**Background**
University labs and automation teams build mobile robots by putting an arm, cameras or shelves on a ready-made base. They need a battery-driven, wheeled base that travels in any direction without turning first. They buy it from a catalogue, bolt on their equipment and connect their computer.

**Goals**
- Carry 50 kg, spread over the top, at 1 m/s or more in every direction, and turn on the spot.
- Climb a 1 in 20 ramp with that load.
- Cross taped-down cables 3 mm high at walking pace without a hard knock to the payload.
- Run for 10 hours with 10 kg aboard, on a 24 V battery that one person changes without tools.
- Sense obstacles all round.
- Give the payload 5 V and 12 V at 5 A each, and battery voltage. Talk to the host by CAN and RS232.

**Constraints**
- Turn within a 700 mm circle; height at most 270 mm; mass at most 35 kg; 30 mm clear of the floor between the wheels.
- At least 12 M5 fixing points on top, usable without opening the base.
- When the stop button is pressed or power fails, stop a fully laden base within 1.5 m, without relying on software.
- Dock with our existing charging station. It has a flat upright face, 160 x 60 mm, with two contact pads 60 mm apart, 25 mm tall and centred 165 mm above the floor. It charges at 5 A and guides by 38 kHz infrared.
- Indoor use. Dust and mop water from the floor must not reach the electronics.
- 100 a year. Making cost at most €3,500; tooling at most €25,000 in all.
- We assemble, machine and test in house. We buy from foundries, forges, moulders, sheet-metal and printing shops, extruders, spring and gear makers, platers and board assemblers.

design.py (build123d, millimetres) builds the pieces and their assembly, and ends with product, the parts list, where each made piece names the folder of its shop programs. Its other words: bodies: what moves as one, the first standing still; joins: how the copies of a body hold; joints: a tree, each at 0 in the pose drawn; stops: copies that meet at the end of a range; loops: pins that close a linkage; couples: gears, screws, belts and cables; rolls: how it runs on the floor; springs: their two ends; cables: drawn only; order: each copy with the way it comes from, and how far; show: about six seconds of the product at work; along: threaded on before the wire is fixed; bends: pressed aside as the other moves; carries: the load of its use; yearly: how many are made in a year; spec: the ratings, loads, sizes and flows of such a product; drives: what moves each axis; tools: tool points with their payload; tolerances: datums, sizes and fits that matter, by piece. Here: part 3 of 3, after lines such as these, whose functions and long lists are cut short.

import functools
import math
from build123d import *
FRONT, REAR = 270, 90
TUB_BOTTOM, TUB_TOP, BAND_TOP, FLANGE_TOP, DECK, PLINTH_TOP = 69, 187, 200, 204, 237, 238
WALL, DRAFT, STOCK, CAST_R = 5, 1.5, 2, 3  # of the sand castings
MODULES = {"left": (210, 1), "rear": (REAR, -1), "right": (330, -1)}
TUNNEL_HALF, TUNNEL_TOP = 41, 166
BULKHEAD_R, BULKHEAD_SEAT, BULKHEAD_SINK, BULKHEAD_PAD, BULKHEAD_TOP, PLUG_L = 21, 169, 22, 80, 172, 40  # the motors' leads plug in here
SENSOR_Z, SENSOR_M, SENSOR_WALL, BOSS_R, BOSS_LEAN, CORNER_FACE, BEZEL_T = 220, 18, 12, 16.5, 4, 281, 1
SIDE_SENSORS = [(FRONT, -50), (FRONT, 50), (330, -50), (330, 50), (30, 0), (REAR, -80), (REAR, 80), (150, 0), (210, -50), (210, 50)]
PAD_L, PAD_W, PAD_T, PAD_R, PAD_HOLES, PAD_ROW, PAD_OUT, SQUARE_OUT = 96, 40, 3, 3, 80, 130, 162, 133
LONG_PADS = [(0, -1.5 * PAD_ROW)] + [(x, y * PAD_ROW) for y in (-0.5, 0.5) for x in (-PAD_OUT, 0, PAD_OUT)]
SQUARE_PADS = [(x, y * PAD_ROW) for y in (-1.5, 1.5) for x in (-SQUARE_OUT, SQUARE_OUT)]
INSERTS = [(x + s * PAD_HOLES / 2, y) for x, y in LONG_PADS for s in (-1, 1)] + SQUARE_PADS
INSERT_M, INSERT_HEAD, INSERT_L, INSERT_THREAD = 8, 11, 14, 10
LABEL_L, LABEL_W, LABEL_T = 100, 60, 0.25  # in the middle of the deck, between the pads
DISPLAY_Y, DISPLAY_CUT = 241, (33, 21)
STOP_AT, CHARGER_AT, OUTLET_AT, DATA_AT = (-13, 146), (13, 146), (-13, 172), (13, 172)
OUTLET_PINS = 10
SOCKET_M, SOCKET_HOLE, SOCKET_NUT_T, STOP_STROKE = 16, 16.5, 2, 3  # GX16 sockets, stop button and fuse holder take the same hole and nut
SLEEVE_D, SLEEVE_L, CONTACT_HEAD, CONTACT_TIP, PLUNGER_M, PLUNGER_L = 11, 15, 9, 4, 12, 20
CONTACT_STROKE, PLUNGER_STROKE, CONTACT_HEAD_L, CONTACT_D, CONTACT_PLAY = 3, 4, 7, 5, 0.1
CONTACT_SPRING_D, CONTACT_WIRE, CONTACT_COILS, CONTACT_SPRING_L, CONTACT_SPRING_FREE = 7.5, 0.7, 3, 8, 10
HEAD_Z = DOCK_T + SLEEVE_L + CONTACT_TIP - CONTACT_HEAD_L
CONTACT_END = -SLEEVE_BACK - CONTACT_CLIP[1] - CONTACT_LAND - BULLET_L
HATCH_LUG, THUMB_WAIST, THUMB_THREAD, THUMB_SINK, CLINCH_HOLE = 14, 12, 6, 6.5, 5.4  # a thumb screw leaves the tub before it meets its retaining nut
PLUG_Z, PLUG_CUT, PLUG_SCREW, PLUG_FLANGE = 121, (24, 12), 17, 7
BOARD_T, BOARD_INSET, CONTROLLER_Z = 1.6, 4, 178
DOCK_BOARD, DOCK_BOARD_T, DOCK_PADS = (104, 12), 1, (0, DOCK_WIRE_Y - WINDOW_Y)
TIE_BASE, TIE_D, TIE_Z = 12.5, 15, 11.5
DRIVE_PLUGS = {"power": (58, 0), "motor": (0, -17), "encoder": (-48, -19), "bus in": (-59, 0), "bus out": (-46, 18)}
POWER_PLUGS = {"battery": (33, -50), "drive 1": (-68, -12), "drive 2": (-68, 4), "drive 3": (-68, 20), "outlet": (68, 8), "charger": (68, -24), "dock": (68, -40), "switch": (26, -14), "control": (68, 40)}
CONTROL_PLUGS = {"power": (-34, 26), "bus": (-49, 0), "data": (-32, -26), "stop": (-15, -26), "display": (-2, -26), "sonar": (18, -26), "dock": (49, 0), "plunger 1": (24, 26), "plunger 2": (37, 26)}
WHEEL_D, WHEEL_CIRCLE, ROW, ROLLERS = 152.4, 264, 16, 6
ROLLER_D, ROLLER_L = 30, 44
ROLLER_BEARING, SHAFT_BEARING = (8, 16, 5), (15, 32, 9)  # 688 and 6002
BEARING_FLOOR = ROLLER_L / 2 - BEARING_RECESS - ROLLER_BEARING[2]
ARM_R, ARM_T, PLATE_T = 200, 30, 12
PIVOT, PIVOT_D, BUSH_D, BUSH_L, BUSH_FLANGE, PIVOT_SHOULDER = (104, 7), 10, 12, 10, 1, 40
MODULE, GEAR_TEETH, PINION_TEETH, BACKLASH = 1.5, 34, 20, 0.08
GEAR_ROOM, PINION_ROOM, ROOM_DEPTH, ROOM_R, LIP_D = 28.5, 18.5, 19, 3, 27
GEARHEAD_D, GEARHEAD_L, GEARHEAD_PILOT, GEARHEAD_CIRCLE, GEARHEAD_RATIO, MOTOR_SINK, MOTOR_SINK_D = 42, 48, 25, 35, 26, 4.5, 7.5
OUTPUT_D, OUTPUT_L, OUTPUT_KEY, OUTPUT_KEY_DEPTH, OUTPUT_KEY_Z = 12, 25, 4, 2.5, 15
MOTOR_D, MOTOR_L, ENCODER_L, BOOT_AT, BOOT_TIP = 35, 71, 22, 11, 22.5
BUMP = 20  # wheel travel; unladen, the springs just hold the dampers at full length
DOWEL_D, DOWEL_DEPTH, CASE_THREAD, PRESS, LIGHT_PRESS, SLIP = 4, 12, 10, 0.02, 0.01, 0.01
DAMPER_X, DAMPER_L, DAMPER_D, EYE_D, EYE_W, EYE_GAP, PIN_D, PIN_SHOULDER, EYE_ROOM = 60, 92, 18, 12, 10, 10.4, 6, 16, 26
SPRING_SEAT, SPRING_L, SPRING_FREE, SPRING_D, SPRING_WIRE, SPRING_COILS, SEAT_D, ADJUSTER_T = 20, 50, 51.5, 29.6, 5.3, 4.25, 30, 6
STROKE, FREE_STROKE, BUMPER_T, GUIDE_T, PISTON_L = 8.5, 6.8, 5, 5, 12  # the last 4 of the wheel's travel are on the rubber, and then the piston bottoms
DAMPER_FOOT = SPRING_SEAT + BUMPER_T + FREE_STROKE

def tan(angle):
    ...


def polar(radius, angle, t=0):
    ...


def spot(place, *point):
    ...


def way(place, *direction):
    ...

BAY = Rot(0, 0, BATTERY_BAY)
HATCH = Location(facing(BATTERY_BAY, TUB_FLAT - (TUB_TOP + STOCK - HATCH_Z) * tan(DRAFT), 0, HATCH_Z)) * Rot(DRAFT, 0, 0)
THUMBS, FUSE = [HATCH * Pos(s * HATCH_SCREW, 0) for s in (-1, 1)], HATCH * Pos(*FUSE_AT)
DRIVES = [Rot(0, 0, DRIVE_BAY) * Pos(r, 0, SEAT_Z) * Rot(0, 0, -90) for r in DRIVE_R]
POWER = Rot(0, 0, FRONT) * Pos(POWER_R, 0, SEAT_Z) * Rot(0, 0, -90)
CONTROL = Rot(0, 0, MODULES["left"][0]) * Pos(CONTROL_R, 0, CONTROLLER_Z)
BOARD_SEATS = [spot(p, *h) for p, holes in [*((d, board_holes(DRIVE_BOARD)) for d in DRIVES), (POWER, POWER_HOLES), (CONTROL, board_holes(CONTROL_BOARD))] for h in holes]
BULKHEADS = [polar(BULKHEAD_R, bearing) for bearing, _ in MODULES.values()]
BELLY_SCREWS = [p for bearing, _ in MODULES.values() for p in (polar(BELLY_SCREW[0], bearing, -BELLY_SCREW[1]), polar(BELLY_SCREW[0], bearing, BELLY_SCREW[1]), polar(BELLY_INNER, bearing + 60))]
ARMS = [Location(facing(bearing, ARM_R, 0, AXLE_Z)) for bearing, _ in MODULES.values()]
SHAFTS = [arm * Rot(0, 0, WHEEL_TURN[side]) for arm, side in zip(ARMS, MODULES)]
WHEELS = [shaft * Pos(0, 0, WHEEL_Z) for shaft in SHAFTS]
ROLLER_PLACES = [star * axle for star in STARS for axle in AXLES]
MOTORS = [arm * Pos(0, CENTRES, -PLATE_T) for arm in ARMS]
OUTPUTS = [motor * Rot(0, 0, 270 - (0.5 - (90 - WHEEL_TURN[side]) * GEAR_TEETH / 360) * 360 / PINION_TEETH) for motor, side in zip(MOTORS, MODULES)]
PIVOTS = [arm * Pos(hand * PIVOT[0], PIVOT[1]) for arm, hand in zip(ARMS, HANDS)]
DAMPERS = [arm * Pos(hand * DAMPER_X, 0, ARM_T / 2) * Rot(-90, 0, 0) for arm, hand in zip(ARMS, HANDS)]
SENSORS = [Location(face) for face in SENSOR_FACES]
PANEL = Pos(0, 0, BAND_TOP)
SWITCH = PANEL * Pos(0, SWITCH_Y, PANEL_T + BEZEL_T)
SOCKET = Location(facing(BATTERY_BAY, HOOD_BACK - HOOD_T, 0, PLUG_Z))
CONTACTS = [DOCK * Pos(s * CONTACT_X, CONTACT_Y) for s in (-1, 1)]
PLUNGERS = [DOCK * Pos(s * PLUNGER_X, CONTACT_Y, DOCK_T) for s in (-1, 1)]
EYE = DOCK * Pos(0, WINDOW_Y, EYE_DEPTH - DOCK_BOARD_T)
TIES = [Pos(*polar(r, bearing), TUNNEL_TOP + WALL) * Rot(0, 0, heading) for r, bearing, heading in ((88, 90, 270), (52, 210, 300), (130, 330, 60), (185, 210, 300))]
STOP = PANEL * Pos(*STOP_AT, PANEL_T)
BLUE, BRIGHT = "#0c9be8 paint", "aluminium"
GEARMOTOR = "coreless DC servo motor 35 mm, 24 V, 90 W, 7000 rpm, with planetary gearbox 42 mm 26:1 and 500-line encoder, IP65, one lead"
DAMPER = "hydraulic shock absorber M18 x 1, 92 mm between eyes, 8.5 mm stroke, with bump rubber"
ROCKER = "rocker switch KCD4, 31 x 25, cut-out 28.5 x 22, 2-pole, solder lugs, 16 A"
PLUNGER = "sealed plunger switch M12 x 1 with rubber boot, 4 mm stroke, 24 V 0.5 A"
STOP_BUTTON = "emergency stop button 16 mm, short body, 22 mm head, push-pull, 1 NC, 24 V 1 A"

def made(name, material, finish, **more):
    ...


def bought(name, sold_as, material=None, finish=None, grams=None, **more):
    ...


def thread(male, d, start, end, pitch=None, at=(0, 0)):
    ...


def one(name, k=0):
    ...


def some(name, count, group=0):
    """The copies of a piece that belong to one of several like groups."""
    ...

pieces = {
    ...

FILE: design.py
    **made("Roller tread", "TPU", "#303236 rubber"), **made("Roller core", "aluminium 6061-T6", BRIGHT), **made("Roller spacer", "aluminium 6061-T6", BRIGHT),
    **made("Suspension spring", "spring steel", "red paint"), **made("Spring collar", "aluminium 6061-T6", BRIGHT),
    **made("Contact spring", "stainless steel 304", "stainless steel"), **made("Belly plate", "aluminium 5052-H32", BRIGHT),
    **bought("Belly screw, thread lock", "ISO7380 M4x8", finish="stainless steel"), **bought("Band screw, thread lock", "ISO4762 M4x20"), **bought("Band dowel", "ISO2338 4x24"),
    **bought("Cover gasket", "O-ring cord 2.5 mm, EPDM, joined to a ring", "rubber EPDM", "black rubber", 12),
    **bought("Cover screw", "ISO4762 M5x30", finish="stainless steel"), **bought("Rear cover screw", "ISO4762 M5x16", finish="stainless steel"),
    **bought("Pad insert", "countersunk threaded bush with closed end, M8 outside, M5 x 10 inside, 14 long, stainless", "stainless steel 303", "stainless steel", 4.2, threads=[thread(True, INSERT_M, -1.5, -INSERT_L), thread(False, 5, 0, -INSERT_THREAD)]),
    **bought("Insert nut, thread lock", "ISO4035 M8"),
    **bought("Payload label", f"printed label {LABEL_L} x {LABEL_W}, polycarbonate {LABEL_T} mm, self-adhesive, with the limits for the payload's centre of gravity", "PC", "white plastic", 1.8),
    **bought("Ultrasonic sensor", "ultrasonic range sensor 40 kHz, M18 x 1, 5 V 15 mA, RS485 with loop-through plug", "PBT", "black plastic", 14, threads=[thread(True, SENSOR_M, 0, -17, 1)]),
    **bought("Panel screw, thread lock", "ISO7380 M3x8"), **bought("Board screw, thread lock", "ISO7380 M3x6"), **bought("Socket screw", "ISO7380 M3x8"),
    **bought("Main switch", ROCKER, "pa66", "black plastic", 10.9), **bought("Main switch rocker", ROCKER, "pa66", "black plastic", 3.6),
    **bought("Display", "snap-in LCD panel display 36 x 24, 5 V 20 mA, serial input", "ABS", "#dfeee6 plastic", 9),
    **bought("Fuse holder", "sealed panel fuse holder 5 x 20, M16 x 1, rated 20 A, 6.3 tabs, with 20 A time-lag fuse", "PBT", "black plastic", 14, threads=[thread(True, SOCKET_M, 0, -11, 1)]),
    **bought("Emergency stop switch", STOP_BUTTON, "pa66", "black plastic", 7, threads=[thread(True, SOCKET_M, 0, -8, 1)]), **bought("Emergency stop button", STOP_BUTTON, "pa66", "red plastic", 3),
    **bought("Motor socket", "sealed circular connector, 16 mm panel socket, male, 8 pins, 5 A a pin, IP67", "zinc alloy, nickel plated", "nickel", 12, threads=[thread(True, SOCKET_M, 0, 11.5, 1)]),
    **bought("Motor plug", "sealed circular connector, 16 mm cable plug, female, 8 contacts, 5 A a contact, IP67", "zinc alloy, nickel plated", "nickel", 24, threads=[thread(False, SOCKET_M, 5.5, 11.5, 1)]),
    **{name: entry for name, pins in (("Charger socket", "male, 2"), ("Power outlet socket", f"female, {OUTLET_PINS}"), ("Data socket", "male, 7"))
       for entry in bought(name, f"GX aviation connector, 16 mm panel socket, {pins} pins, 125 V, 5 A a pin", "zinc alloy, nickel plated", "nickel", 12, threads=[thread(True, SOCKET_M, 0, 11.5, 1)]).values()},
    **bought("Socket nut", "panel nut M16 x 1, 18 across flats", "brass", "nickel", 1.4, threads=[thread(False, SOCKET_M, 0, 2, 1)]),
    **bought("Dock screw", "ISO4762 M4x16", finish="stainless steel"), **bought("Contact clip", "DIN6799 4", finish="stainless steel", flexible=True),
    **bought("Dock switch", PLUNGER, "PBT", "black plastic", 7.4, threads=[thread(True, PLUNGER_M, 0, -12, 1)]), **bought("Dock switch plunger", PLUNGER, "PBT", "black plastic", 0.6),
    **bought("Dock board screw", "ISO7045 M2x4"),
    **bought("Battery", "lithium-ion battery pack 24 V 23.8 Ah, 7S7P of 3.4 Ah cells, in a hard case, with protection board and thermistor", "ABS", "black plastic", 2750),
    **bought("Battery buffer", "FOOT 12x4"), **bought("Hood washer", "ISO7089 M4"), **bought("Hood screw, thread lock", "ISO4762 M4x8"),
    **bought("Battery socket", "blind-mate battery connector, 2 poles, 30 A, panel mount", "PA6-GF30", "yellow plastic", 12, threads=[thread(False, 3, 0, -PLUG_FLANGE, at=(s * PLUG_SCREW, 0)) for s in (-1, 1)]),
    **bought("Hatch clinch nut", "CLINCH M4"),
    **bought("Thumb screw", "captive knurled thumb screw M4 x 18, waisted, thread 6 long, low head 16 x 3.5", "stainless steel 303", "stainless steel", 6.6, threads=[thread(True, 4, -THUMB_WAIST, -THUMB_WAIST - THUMB_THREAD)]),
    **bought("Cable tie", "self-adhesive tie mount 12.5 x 12.5, with a nylon strap 2.5 x 100", "pa66", "white plastic", 0.8),
    **bought("Pivot bush", "flanged plain bush 10 x 12 x 10, flange 18, plastic", "filled pa6 with solid lubricant", "dark grey plastic", 0.71),
    **bought("Pivot screw, thread lock", "shoulder screw 10 x 40, M8, ISO 7379, 12.9", "alloy steel 12.9", "blackened steel", 38.9, threads=[thread(True, 8, -2.8, -13)]),
    **bought("Damper screw, thread lock", "shoulder screw 6 x 16, M5, ISO 7379, 12.9", "alloy steel 12.9", "blackened steel", 7.3, threads=[thread(True, 5, -2.4, -9.5)]),
    **bought("Dowel", "ISO2338 4x20"), **bought("Case screw, thread lock", "ISO4762 M4x20"), **bought("Motor screw, thread lock", "ISO4762 M4x16"),
    **bought("Gearhead", GEARMOTOR, "steel", "steel", 325, threads=[thread(False, 4, 0, -10, at=polar(GEARHEAD_CIRCLE / 2, 45 + 90 * k)) for k in range(4)]),
    **bought("Gearhead shaft", GEARMOTOR, "steel C45", "steel", 35, threads=[thread(False, 4, OUTPUT_L, OUTPUT_L - 10)]),
    **bought("Servo motor", GEARMOTOR, "steel", "black paint", 340), **bought("Encoder", GEARMOTOR, "PC", "dark grey plastic", 26),
    **bought("Pinion key", "parallel key DIN6885 A 4 x 4 x 16, steel C45", "steel C45", "bright steel", 1.9),
    **bought("Gear key", "parallel key DIN6885 A 5 x 5 x 12, steel C45", "steel C45", "bright steel", 2.1),
    **bought("Flange key", "parallel key DIN6885 A 5 x 5 x 25, steel C45", "steel C45", "bright steel", 4.7),
    **bought("Pinion washer", "large or penny washer M4, 16 x 1.2, zinc steel", "mild steel", "zinc steel", 1.76), **bought("Pinion screw, thread lock", "ISO7380 M4x10"),
    **bought("Shaft bearing outer ring", "BEARING 6002"), **bought("Shaft bearing inner ring", "BEARING 6002"),
    **bought("Gear shim", "shim ring 15 x 21 x 1, steel, DIN 988", "steel strip, cold rolled", "steel", 1.3),
    **bought("Circlip", "shaft circlip DIN 471 15 x 1, groove 14.3 x 1.1", "spring steel", "blackened spring steel", 0.72, flexible=True),
    **bought("Shaft washer", "heavy washer DIN 6340 M6, 17 x 3, hardened and tempered steel, 350 HV, blackened", "steel C45", "blackened steel", 4.6),
    **bought("Shaft screw, thread lock", "ISO4762 M6x16", finish="blackened steel"), **bought("Wheel screw, thread lock", "ISO4762 M5x35", finish="stainless steel"),
    **bought("Roller bearing outer ring", "BEARING 688"), **bought("Roller bearing inner ring", "BEARING 688"),
    **bought("Roller axle screw, thread lock", "ISO4762 M4x55", finish="stainless steel"),
    **bought("Damper body", DAMPER, "aluminium", "black anodised aluminium", 29, threads=[thread(True, DAMPER_D, 58, DAMPER_L - 10, 1)]),
    **bought("Damper rod", DAMPER, "steel", "chrome", 36), **bought("Bump rubber", DAMPER, "rubber", "black rubber", 1),
    **bought("Cap screw, thread lock", "ISO10642 M5x16"),
}

bodies = {"chassis": [], "rocker": ["Main switch rocker-1"], "stop button": ["Emergency stop button-1"]}
joints = [{"name": "main switch", "type": "hinge", "on": "chassis", "moves": "rocker", "at": spot(SWITCH, 0, 0, 1.1), "axis": [1, 0, 0], "range": [0, 16], "holds_by": ["Main switch-1", "Main switch rocker-1"]},
          {"name": "stop button", "type": "slide", "on": "chassis", "moves": "stop button", "at": spot(STOP, 0, 0, 0), "axis": [0, 0, -1], "range": [0, STOP_STROKE], "holds_by": ["Emergency stop switch-1", "Emergency stop button-1"]}]
# The band, rear panel, damper caps and dock apron are bedded on a non-setting sealant, which holds nothing and isn't drawn
joins = [["Dock window-1", "Dock plate-1", "glue"], ["Main switch-1", "Rear panel-1", "snap"], ["Display-1", "Rear panel-1", "snap"], ["Hatch seal-1", "Battery hatch-1", "glue"], ["Payload label-1", "Cover-1", "glue"],
         *([clinch, "Battery hatch-1", "press"] for clinch in some("Hatch clinch nut", 2)), *([pin, "Waist band-1", "press"] for pin in some("Band dowel", 2)),
         *([buffer, "Battery hood-1", "glue"] for buffer in some("Battery buffer", 2)), *([tie, "Tub-1", "glue"] for tie in some("Cable tie", len(TIES)))]
stops = [{"joint": "stop button", "at": at, "between": ["Emergency stop button-1", "Emergency stop switch-1"]} for at in (0, STOP_STROKE)]
loops, couples, springs, bends, drives, order = [], [], [], [], [], []
RATIO = GEARHEAD_RATIO * GEAR_TEETH / PINION_TEETH
MOTOR_WATTS, MOTOR_RPM, TORQUE_PER_AMP, PEAK_AMPS, EFFICIENCY = 90, 7000, 0.0292, 8, 0.79
PEAK_TORQUE = round(PEAK_AMPS * TORQUE_PER_AMP * RATIO * EFFICIENCY, 1)
WHEEL_TORQUE = round(MOTOR_WATTS / (MOTOR_RPM * math.pi / 30) * RATIO * EFFICIENCY, 1)
ABOVE, BELOW = (0, 0, 1), (0, 0, -1)


def put(names, direction=None, travel=None):
    step = {"put": [names] if isinstance(names, str) else names}
    return {**step, "from": direction, "travel": travel} if direction else step


def slip(name, *moves):
    return {"put": [name], "path": moves}


def group(name, *steps):
    return {"group": name, "steps": list(steps)}


def swing(rise):
    """The arm's turn that lifts its axle by so much."""
    return math.degrees(math.asin((rise - PIVOT[1]) / math.hypot(*PIVOT)) + math.atan2(PIVOT[1], PIVOT[0]))


def bearing_pair(kind, k):
    return [one(f"{kind} bearing outer ring", k), one(f"{kind} bearing inner ring", k)]


def roller_row(s):
    """The steps that fill one star with its rollers."""
    steps = [put(one("Wheel star", s))]
    for k in range(s * ROLLERS, (s + 1) * ROLLERS):
        head, tail, out = way(ROLLER_PLACES[k], 0, 0, 1), way(ROLLER_PLACES[k], 0, 0, -1), way(ROLLER_PLACES[k], 1, 0, 0)
        tread = put(one("Roller tread", k), head, 46)  # it isn't pushed on, but injected round its core in the mould
        steps += [group(f"roller {k + 1}", put(one("Roller core", k)), tread, put(bearing_pair("Roller", 2 * k), tail, 8), put(bearing_pair("Roller", 2 * k + 1), head, 8),
                        put(one("Roller spacer", 2 * k), tail, 24), put(one("Roller spacer", 2 * k + 1), head, 24)),
                  put(f"@roller {k + 1}", out, 30), put(one("Roller axle screw, thread lock", k), head, 62)]
    return steps


order.append(put("Tub-1"))

for i, (side, (bearing, hand)) in enumerate(MODULES.items()):
    arm = "Left swing arm-1" if hand > 0 else one("Right swing arm", i - 1)
    out, back, key_way = way(ARMS[i], 0, 0, 1), way(ARMS[i], 0, 0, -1), way(SHAFTS[i], 1, 0, 0)
    lift = back if hand > 0 else out
    rollers = range(2 * ROLLERS * i, 2 * ROLLERS * (i + 1))
    top_pin, low_pin = some("Damper screw, thread lock", 2, i)
    gearmotor = [one(name, i) for name in ("Gearhead", "Gearhead shaft", "Servo motor", "Encoder")]
    bodies[f"{side} arm"] = [arm, one("Motor plate", i), one("Gearhead", i), one("Servo motor", i), one("Encoder", i), low_pin,
                             *(c for name, n in (("Pivot bush", 2), ("Dowel", 2), ("Case screw, thread lock", 4), ("Motor screw, thread lock", 4), ("Shaft bearing outer ring", 2)) for c in some(name, n, i))]
    bodies[f"{side} pinion"] = [one(name, i) for name in ("Gearhead shaft", "Pinion key", "Pinion", "Pinion washer", "Pinion screw, thread lock")]
    bodies[f"{side} wheel"] = [*(one(name, i) for name in ("Wheel shaft", "Gear key", "Flange key", "Wheel gear", "Circlip", "Drive flange", "Shaft washer", "Shaft screw, thread lock", "Hub plate")),
                               *(c for name, n in (("Shaft bearing inner ring", 2), ("Gear shim", 2), ("Wheel star", 2), ("Wheel screw, thread lock", 3), ("Roller spacer", 24), ("Roller axle screw, thread lock", 12), ("Roller bearing inner ring", 24)) for c in some(name, n, i))]
    bodies[f"{side} damper"] = [one("Damper body", i), *some("Spring collar", 2, i)]
    bodies[f"{side} damper rod"] = [one("Damper rod", i), one("Bump rubber", i)]
    joints += [{"name": f"{side} suspension", "type": "hinge", "on": "chassis", "moves": f"{side} arm", "at": spot(PIVOTS[i], 0, 0, ARM_T / 2), "axis": lift, "range": [0, round(swing(BUMP), 1)]},
               {"name": f"{side} wheel", "type": "hinge", "on": f"{side} arm", "moves": f"{side} wheel", "at": spot(WHEELS[i], 0, 0, 0), "axis": out},
               {"name": f"{side} pinion", "type": "hinge", "on": f"{side} arm", "moves": f"{side} pinion", "at": spot(MOTORS[i], 0, 0, 0), "axis": out},
               {"name": f"{side} damper swing", "type": "hinge", "on": "chassis", "moves": f"{side} damper", "at": spot(DAMPERS[i], 0, 0, DAMPER_L), "axis": out, "range": [-3, 3]},
               {"name": f"{side} damper stroke", "type": "slide", "on": f"{side} damper", "moves": f"{side} damper rod", "at": spot(DAMPERS[i], 0, 0, DAMPER_FOOT), "axis": ABOVE, "range": [0, STROKE]}]
    loops.append({"between": [f"{side} damper rod", f"{side} arm"], "at": spot(DAMPERS[i], 0, 0, 0), "axis": out})
    couples.append({"follows": f"{side} pinion", "drive": f"{side} wheel", "ratio": -GEAR_TEETH / PINION_TEETH, "between": [one("Pinion", i), one("Wheel gear", i)]})
    springs.append({"copy": one("Suspension spring", i), "from": [f"{side} damper rod", spot(DAMPERS[i], 0, 0, SPRING_SEAT)], "to": [f"{side} damper", spot(DAMPERS[i], 0, 0, SPRING_SEAT + SPRING_L)]})
    stops += [{"joint": f"{side} suspension", "at": at, "between": [one("Damper rod", i), one("Damper body", i)]} for at in (0, round(swing(BUMP), 1))]
    bends.append([one("Bump rubber", i), one("Damper body", i)])
    drives.append({"joint": f"{side} wheel", "by": [one("Gearhead", i), one("Gearhead shaft", i)], "rated": WHEEL_TORQUE, "peak": PEAK_TORQUE, "speed": round(MOTOR_RPM * 6 / RATIO), "brake": False})
    joins += [*([bush, arm, "press"] for bush in some("Pivot bush", 2, i) + some("Dowel", 2, i)), [one("Shaft bearing outer ring", 2 * i), arm, "press"],
              [one("Shaft bearing inner ring", 2 * i), one("Wheel shaft", i), "press"], [one("Circlip", i), one("Wheel shaft", i), "snap"]]
    for k in rollers:
        name = f"{side} roller {k % (2 * ROLLERS) + 1}"
        bodies[name] = [one("Roller tread", k), one("Roller core", k), *some("Roller bearing outer ring", 2, k)]
        joints.append({"name": name, "type": "hinge", "on": f"{side} wheel", "moves": name, "at": spot(ROLLER_PLACES[k], 0, 0, 0), "axis": way(ROLLER_PLACES[k], 0, 0, 1)})
        joins += [[one("Roller tread", k), one("Roller core", k), "overmould"], *([outer, one("Roller core", k), "press"] for outer in some("Roller bearing outer ring", 2, k)),
                  *([spacer, inner, "glue"] for spacer, inner in zip(some("Roller spacer", 2, k), some("Roller bearing inner ring", 2, k)))]
    order += [
        group(f"{side} motor", put(one("Motor plate", i)), put(gearmotor, back, 30), put(some("Motor screw, thread lock", 4, i), out, 22), slip(one("Pinion key", i), way(OUTPUTS[i], 3.5, 0, 0), way(OUTPUTS[i], 0, 0, 25)),
              put(one("Pinion", i), out, 24), put(one("Pinion washer", i), out, 5), put(one("Pinion screw, thread lock", i), out, 14)),
        group(f"{side} drive", put(arm), put(one("Pivot bush", 2 * i), back, 12), put(one("Pivot bush", 2 * i + 1), out, 12), put(some("Dowel", 2, i), back, 15), put(bearing_pair("Shaft", 2 * i), back, 32),
              put(one("Wheel shaft", i), out, 46), put(one("Gear shim", 2 * i), back, 34), slip(one("Gear key", i), way(SHAFTS[i], 6, 0, 0), way(SHAFTS[i], 0, 0, -32)), put(one("Wheel gear", i), back, 34), put(one("Gear shim", 2 * i + 1), back, 16),
              put(bearing_pair("Shaft", 2 * i + 1), back, 15), put(one("Circlip", i), back, 6), put(f"@{side} motor", back, 30), put(some("Case screw, thread lock", 4, i), back, 24)),
        put(f"@{side} drive", BELOW, 75), put(one("Pivot screw, thread lock", i), out, 80),
        group(f"{side} strut", put([one(name, i) for name in ("Damper body", "Damper rod", "Bump rubber")]), put(one("Suspension spring", i), ABOVE, 82), *(put(collar, ABOVE, 34) for collar in some("Spring collar", 2, i)), put(one("Damper cap", i), ABOVE, 18), put(top_pin, out, 30)),
        put(f"@{side} strut", ABOVE, 125), put(some("Cap screw, thread lock", 2, i), ABOVE, 22), put(low_pin, out, 70),
        put(one("Flange key", i), key_way, 8), put(one("Drive flange", i), out, 42), put(one("Shaft washer", i), out, 6), put(one("Shaft screw, thread lock", i), out, 20),
        group(f"{side} inner row", *roller_row(2 * i)), put(f"@{side} inner row", out, 50), group(f"{side} outer row", *roller_row(2 * i + 1)), put(f"@{side} outer row", out, 20),
        put(one("Hub plate", i), out, 25), put(some("Wheel screw, thread lock", 3, i), out, 40)]

AHEAD, ASTERN, BAY_OUT, BAY_IN, HATCH_OUT, HATCH_IN = (0, -1, 0), (0, 1, 0), way(BAY, 1, 0, 0), way(BAY, -1, 0, 0), way(HATCH, 0, 0, 1), way(HATCH, 0, 0, -1)
for i, side in enumerate(("left", "right")):
    contact, sleeve, spring, clip, switch, plunger = (one(name, i) for name in ("Charging contact", "Contact sleeve", "Contact spring", "Contact clip", "Dock switch", "Dock switch plunger"))
    bodies[f"{side} contact"], bodies[f"{side} plunger"] = [contact, clip], [plunger]
    joints += [{"name": f"{side} contact", "type": "slide", "on": "chassis", "moves": f"{side} contact", "at": spot(CONTACTS[i], 0, 0, HEAD_Z), "axis": ASTERN, "range": [0, CONTACT_STROKE]},
               {"name": f"{side} plunger", "type": "slide", "on": "chassis", "moves": f"{side} plunger", "at": spot(PLUNGERS[i], 0, 0, 0), "axis": ASTERN, "range": [0, PLUNGER_STROKE], "holds_by": [switch, plunger]}]
    springs.append({"copy": spring, "from": ["chassis", spot(CONTACTS[i], 0, 0, HEAD_Z - CONTACT_SPRING_L)], "to": [f"{side} contact", spot(CONTACTS[i], 0, 0, HEAD_Z)]})
    stops += [{"joint": f"{side} contact", "at": 0, "between": [clip, sleeve]}, {"joint": f"{side} contact", "at": CONTACT_STROKE, "between": [contact, sleeve]},
              *({"joint": f"{side} plunger", "at": at, "between": [plunger, switch]} for at in (0, PLUNGER_STROKE))]
    joins += [[sleeve, "Dock plate-1", "press"], [clip, contact, "snap"]]

panel_nuts, (stop_nut, fuse_nut), motor_nuts = some("Socket nut", 3), some("Socket nut", 5)[3:], some("Socket nut", 8)[5:]
order += [
    put(some("Motor socket", 3), ABOVE, 25), put(motor_nuts, BELOW, 100), put(some("Motor plug", 3), BELOW, 100), put("Belly plate-1", BELOW, 30), put(some("Belly screw, thread lock", len(BELLY_SCREWS)), BELOW, 12),
    put("Fuse holder-1", HATCH_OUT, 42), put(fuse_nut, HATCH_IN, 36),
    put(some("Cable tie", len(TIES)), ABOVE, 25), put([*some("Servo drive board", 3), "Power board-1", "Controller board-1"], ABOVE, 110), put(some("Board screw, thread lock", len(BOARD_SEATS)), ABOVE, 115),
    group("hood", put("Battery hood-1"), put("Battery socket-1", BAY_IN, 15), put(some("Socket screw", 2) + some("Battery buffer", 2), BAY_OUT, 12)), put("@hood", ABOVE, 110), put(some("Hood washer", 4), ABOVE, 110), put(some("Hood screw, thread lock", 4), ABOVE, 115),
    group("panel", put("Rear panel-1"), put("Switch surround-1", ABOVE, 5), put(["Main switch-1", "Main switch rocker-1"], ABOVE, 30), put("Display-1", ABOVE, 28),
          put(["Emergency stop switch-1", "Emergency stop button-1"], ABOVE, 22), put(stop_nut, BELOW, 20), put(["Charger socket-1", "Power outlet socket-1", "Data socket-1"], BELOW, 15), put(panel_nuts, ABOVE, 20)),
    group("band", put("Waist band-1"), put(some("Band dowel", 2), ABOVE, 20), put("@panel", ABOVE, 30), put(some("Panel screw, thread lock", 4), ABOVE, 12)),
    put("@band", ABOVE, 20), put(some("Band screw, thread lock", 2), ABOVE, 24), put("Cover gasket-1", ABOVE, 15),
    group("dock", put("Dock plate-1"), put("Dock board-1", ASTERN, 6), put(some("Dock board screw", 2), ASTERN, 8), put("Dock window-1", AHEAD, 6), put(some("Contact sleeve", 2), AHEAD, 30), put(some("Contact spring", 2), AHEAD, 16),
          put(some("Charging contact", 2), AHEAD, 40), put(some("Contact clip", 2), (-1, 0, 0), 8), *(put([one("Dock switch", k), one("Dock switch plunger", k)], AHEAD, 44) for k in range(2))),
    put("Dock apron-1", AHEAD, 10), put("@dock", AHEAD, 25), put(some("Dock screw", 2), AHEAD, 22),
    group("deck", put("Cover-1"), put(some("Long pad", len(LONG_PADS)) + some("Square pad", len(SQUARE_PADS)), ABOVE, 8), put(some("Pad insert", len(INSERTS)), ABOVE, 18), put(some("Insert nut, thread lock", len(INSERTS)), BELOW, 36), put("Payload label-1", ABOVE, 8),
          *(step for k, face in enumerate(SENSORS) for step in (put(one("Side bezel", k) if k < len(SIDE_SENSORS) else one("Corner bezel", k - len(SIDE_SENSORS)), way(face, 0, 0, 1), 22), put(one("Ultrasonic sensor", k), way(face, 0, 0, 1), 48)))),
    put("@deck", ABOVE, 25), put(some("Cover screw", 6) + some("Rear cover screw", 2), ABOVE, 70),
    put("Battery-1", BAY_OUT, 165), group("hatch", put("Battery hatch-1"), put(some("Hatch clinch nut", 2), HATCH_IN, 6), put("Hatch seal-1", HATCH_IN, 6)), put("@hatch", HATCH_OUT, 12), put(some("Thumb screw", 2), HATCH_OUT, 22)]


def lead(d, finish, *corners, radius=0, start="chassis"):
    """A cable along straight runs, with a round bend at each corner; it begins on the body `start`."""
    points = [Vector(p) for p in corners]
    runs = [b - a for a, b in zip(points, points[1:])]
    through = [(points[0], runs[0])]
    for k, (corner, before, after) in enumerate(zip(points[1:], runs, runs[1:])):
        room = min(before.length * (0.95 if k == 0 else 0.48), after.length * (0.95 if k == len(runs) - 2 else 0.48))
        back = min((radius or BEND * d) * tan(before.get_angle(after) / 2), room)
        through += [(corner - before.normalized() * back, before), (corner + after.normalized() * back, after)]
    through.append((points[-1], runs[-1]))
    return {"d": d, "finish": finish, "through": [["chassis" if k else start, [round(v, 2) for v in p], [round(v, 4) for v in run.normalized()]] for k, (p, run) in enumerate(through)]}


def plug(board, at, dx=0):
    return spot(board, at[0] + dx, at[1], BOARD_T + PLUG_H)


def rise(point, z):
    return [point, (*point[:2], z)]


def fall(point, z):
    return rise(point, z)[::-1]


def tied(tie, lane, *along):
    """Points of a lane through a cable tie; a lane is (to the left, up) from the bundle's middle."""
    return [spot(TIES[tie], x, lane[0], TIE_Z + lane[1]) for x in along]


def trunk(lane):
    """From the rear panel to the power board's bay, round the motors' sockets."""
    return [*tied(0, lane, -16, 22 + 0.4 * lane[0]), *tied(1, lane, 0.8 * lane[0] - 38, 50)]


def from_battery(x):
    return [spot(SOCKET, x, 0, -PLUG_FLANGE - 5), spot(SOCKET, x, 0, -30)]


def from_fuse(x, run):
    return [spot(FUSE, x, 0, -38), spot(FUSE, x, 0, -38 - run)]


def from_sensor(face, side):
    return [spot(face, 1.6 * side, 0, BEZEL_T - 28), spot(face, 1.6 * side, -8, -50)]


BEND, TRUNK_BEND, PLUG_H = 5, 25, 7
CHARGER_LANE, DATA_LANE, STOP_LANE = (3.5, -3), (3.8, 1.5), (-4.8, -2)
PINS, UNDER_PANEL = BAND_TOP - 12, TUNNEL_TOP + WALL + 3
RED, BLACK, GREY = "red rubber", "black rubber", "grey rubber"
SWITCH_LUGS = [spot(SWITCH, 5.5, y, -22) for y in (-10, 0)]
RING = sorted(SENSORS, key=lambda s: (math.degrees(math.atan2(s.position.Y, s.position.X)) - REAR) % 360)

# Supply rails
#   24 V, 20 A: battery > socket > 20 A fuse > power board, on 2.5 mm2 wires > its 30 A main relay > a shunt. The main switch carries only that relay's coil current.
#     Drives and outlets share the 20 A: the controller reads the shunt, and holds the drives back so that the mean stays under 18 A. The time-lag fuse passes their peaks.
#   Charging, 5 A: charger socket or dock contacts > a diode each on the power board > the fuse, ahead of the main relay, so that it charges with the switch off.
#   24 V drive rail, 3 x 4.2 A rated and 8 A peak: the 30 A stop relay, after a timed precharge > a 10 A fuse and a 2 x 1 mm2 cable to each servo drive board.
#   12 V 5 A and 5 V 5 A: converters on the power board > outlet socket, with 24 V 10 A behind a 15 A blade fuse; a flat twin lead for each rail and its return.
#     24 V and its return have two twin leads, and three bridged pins of the socket each; 12 V, 5 V and their returns have a pin each.
#   5 V 0.5 A: a converter of its own > controller, sensors, display and dock board.
# Loads and inputs
#   Each motor: the H-bridge of its own servo drive board, which trips at 12 A > a 2 x 1 mm2 cable > four pins of its socket in the tunnels' roof > the motor's lead.
#   Each encoder: the same lead and the socket's other four pins > a shielded cable > the timer input of the same board. Servo drives: CAN and RUN from the controller, in a chain.
#   Stop loop: the controller's enable > the stop button > two pins of the data socket, which the host's lead, supplied with each base, closes through its own stop button and any more on the payload > RUN. Nothing inside bridges it.
#     Without RUN or without power the stop relay opens, the bridges are locked off, and a break contact on each drive shorts its motor through 2.2 ohm, which brakes it.
#     The controller reads the drive rail back, and won't start if it has stayed live. There is no holding brake: standing, the servo loop holds.
#   16 ultrasonic sensors: the controller's RS485 port, in a chain. Display, dock board, dock switches and data socket (CAN, RS232): a controller plug each.
# Plugs of different pin-outs don't fit each other. Each cable is one round body up to its plug; its cores, crimps and the boards' plug shells aren't drawn
cables = [
    lead(3.5, RED, *from_battery(6), spot(SOCKET, 6, 166 - PLUG_Z, -30), spot(BAY, 150, 96, 166), *from_fuse(-4, 40)[::-1]),
    lead(3.5, RED, *from_fuse(4, 26), *tied(3, (0, 0), -45, 70), *fall(plug(POWER, POWER_PLUGS["battery"], -3.6), 183)),
    lead(3.5, BLACK, *from_battery(-6), spot(SOCKET, -6, 194 - PLUG_Z, -30), *tied(1, DATA_LANE, -14, 50), *fall(plug(POWER, POWER_PLUGS["battery"], 3.6), 186)),
    *(lead(1.6, RED, *rise(lug, UNDER_PANEL + 1.8 * k), (5.5, 150, UNDER_PANEL + 1.8 * k), *trunk((1.8 * k - 0.5, 5.5)), *fall(plug(POWER, POWER_PLUGS["switch"], 3 * k - 1.5), 190), radius=TRUNK_BEND) for k, lug in enumerate(SWITCH_LUGS[::-1])),
    lead(4, BLACK, *rise((*CHARGER_AT, PINS), UNDER_PANEL - 1), *trunk(CHARGER_LANE), *fall(plug(POWER, POWER_PLUGS["charger"]), 194), radius=TRUNK_BEND),
    *(lead(2.2, BLACK, *rise(spot(PANEL * Pos(*OUTLET_AT), *polar(4.2, pin * 360 / OUTLET_PINS), -12), UNDER_PANEL + 2 * k), *trunk((-1.5, 2.4 * k - 5)),
           *fall(plug(POWER, (POWER_PLUGS["outlet"][0], POWER_PLUGS["outlet"][1] + 8 * k - 12)), 176 + 2.4 * k), radius=TRUNK_BEND) for k, pin in enumerate((0, 3, 5, 8))),
    lead(4, GREY, *rise(plug(POWER, POWER_PLUGS["control"]), 210), *fall(plug(CONTROL, CONTROL_PLUGS["power"]), 210)),
    *(lead(2.5, colour, spot(c, 0, 0, CONTACT_END), spot(c, 0, 0, -34), spot(c, 0, -25, -48), (-20, -175, 125 + 2 * dx), *fall(plug(POWER, POWER_PLUGS["dock"], dx), 125 + 2 * dx), start=f"{side} contact")
      for c, side, colour, dx in zip(CONTACTS, ("left", "right"), (RED, BLACK), (2, -2))),
    *(lead(5, BLACK, *rise(plug(POWER, POWER_PLUGS[f"drive {k + 1}"]), 181), *tied(2, (4.6 * (1 - k), -1.6 + 3.2 * (k == 1)), -30, 30), *fall(plug(board, DRIVE_PLUGS["power"]), 181)) for k, board in enumerate(DRIVES)),
    lead(3, GREY, *rise(plug(CONTROL, CONTROL_PLUGS["bus"]), 201), (-14, 45, 201), *fall(plug(DRIVES[0], DRIVE_PLUGS["bus in"]), 201)),
    *(lead(3, GREY, *rise(plug(a, DRIVE_PLUGS["bus out"]), 125), *fall(plug(b, DRIVE_PLUGS["bus in"]), 125)) for a, b in zip(DRIVES, DRIVES[1:])),
    lead(4, GREY, *rise((*DATA_AT, PINS), UNDER_PANEL), (22, 142, UNDER_PANEL), *tied(0, DATA_LANE, -20, 12), (0, 50, 208), *fall(plug(CONTROL, CONTROL_PLUGS["data"]), 208)),
    lead(2.5, GREY, *rise(spot(STOP, 0, 0, -19), UNDER_PANEL - 1), *tied(0, STOP_LANE, -20, 14), (-20, 50, 204), *fall(plug(CONTROL, CONTROL_PLUGS["stop"]), 204)),
    lead(3, GREY, (-14, DISPLAY_Y - DISPLAY_CUT[1] / 2, 194), (-18, 218, 194), (-20, 196, 183), (-60, 190, 183), (-110, 120, 200), *fall(plug(CONTROL, CONTROL_PLUGS["display"]), 200)),
    lead(2.5, GREY, spot(EYE, *DOCK_PADS, 0), spot(EYE, *DOCK_PADS, -35), (-70, -215, 204), *fall(plug(CONTROL, CONTROL_PLUGS["dock"]), 204)),
    *(lead(2.5, GREY, spot(p, 0, 0, -24), spot(p, 0, 0, -45), (-70 + 20 * k, -200, 197), *fall(plug(CONTROL, CONTROL_PLUGS[f"plunger {2 - k}"]), 197)) for k, p in enumerate(PLUNGERS)),
    lead(3, GREY, *rise(plug(CONTROL, CONTROL_PLUGS["sonar"]), 208), (-120, 110, 208), *from_sensor(RING[0], -1)[::-1]),
    *(lead(3, GREY, *from_sensor(a, 1), *from_sensor(b, -1)[::-1]) for a, b in zip(RING, RING[1:]))]
for i, (side, (bearing, _)) in enumerate(MODULES.items()):
    # The motor's lead hangs in a loop between its boot and its plug, and rolls as the arm swings
    boot, socket = spot(MOTORS[i], 0, -BOOT_TIP, -GEARHEAD_L - MOTOR_L - BOOT_AT), BULKHEADS[i]
    sag = (math.hypot(*boot[:2]) - BULKHEAD_R) / 2
    cables.append({"d": 6, "finish": BLACK, "through": [[f"{side} arm", boot, BELOW], [f"{side} arm", (*polar(BULKHEAD_R + sag, bearing), boot[2] - sag), way(ARMS[i], 0, 0, -1)],
                                                        [f"{side} arm", (*socket, boot[2]), ABOVE], ["chassis", (*socket, BULKHEAD_SEAT - PLUG_L), ABOVE]]})
    for d, colour, name, t, z in ((5, BLACK, "motor", -2.6, 217), (4, GREY, "encoder", 2.6, 208 + 4 * (i == 1))):
        cables.append(lead(d, colour, *rise((*polar(BULKHEAD_R, bearing, t), BULKHEAD_SEAT + 12), z), *fall(plug(DRIVES[i], DRIVE_PLUGS[name]), z)))


def crab(travel):
    """Sideways along x: the wheels turn by their share of the way, and the rollers take up the rest."""
    move = {"roll": travel}
    for k, place in enumerate(ROLLER_PLACES):
        i, n = divmod(k, 2 * ROLLERS)
        move[f"{list(MODULES)[i]} roller {n + 1}"] = round(math.degrees(travel * way(place, 0, -1, 0)[0] / (ROLLER_D / 2)))
    return move


product = {
    "name": "Three-wheel omni-directional mobile robot base",
    "yearly": 100,
    "pieces": pieces, "bodies": bodies, "joins": joins, "joints": joints, "stops": stops, "loops": loops, "couples": couples, "springs": springs, "bends": bends, "drives": drives, "cables": cables, "order": order,
    "tools": [{"on": "Long pad-3", "at": [0, -PAD_ROW / 2, PLINTH_TOP + PAD_T], "payload_kg": 50}],  # the payload is spread over all the pads
    "carries": [{"on": some("Long pad", len(LONG_PADS)) + some("Square pad", len(SQUARE_PADS)), "newtons": 490}],
    "rolls": {"along": [1, 0, 0], "wheels": [[f"{side} wheel", *some("Roller tread", 2 * ROLLERS, i)] for i, side in enumerate(MODULES)]},
    "tolerances": {"Roller core": {"features": [{"at": [0, 0, s * (BEARING_FLOOR + ROLLER_BEARING[2] / 2)], "d": ROLLER_BEARING[1] - LIGHT_PRESS, "size": [-0.013, 0.005]} for s in (-1, 1)]},  # N7
                   **{f"{side} swing arm": {"features": [{"at": [0, 0, ROOM_DEPTH + SHAFT_BEARING[2] / 2], "d": SHAFT_BEARING[1] - PRESS, "size": "JS7"}]} for side in ("Left", "Right")}},  # N7
    "show": [{"move": crab(500), "seconds": 1.8}, {"move": crab(0), "seconds": 1.8},
             *({"move": {f"{side} suspension": 8 if side == bumped else 0 for side in ("left", "right")}, "seconds": 0.8} for bumped in ("left", "right", None))],
    "spec": {"size": [600, None, 241], "grams": 30000, "volts": 24, "watts": 40, "run_hours": 10},  # the mean draw with 10 kg aboard; the motors give 3 x 90 W
}
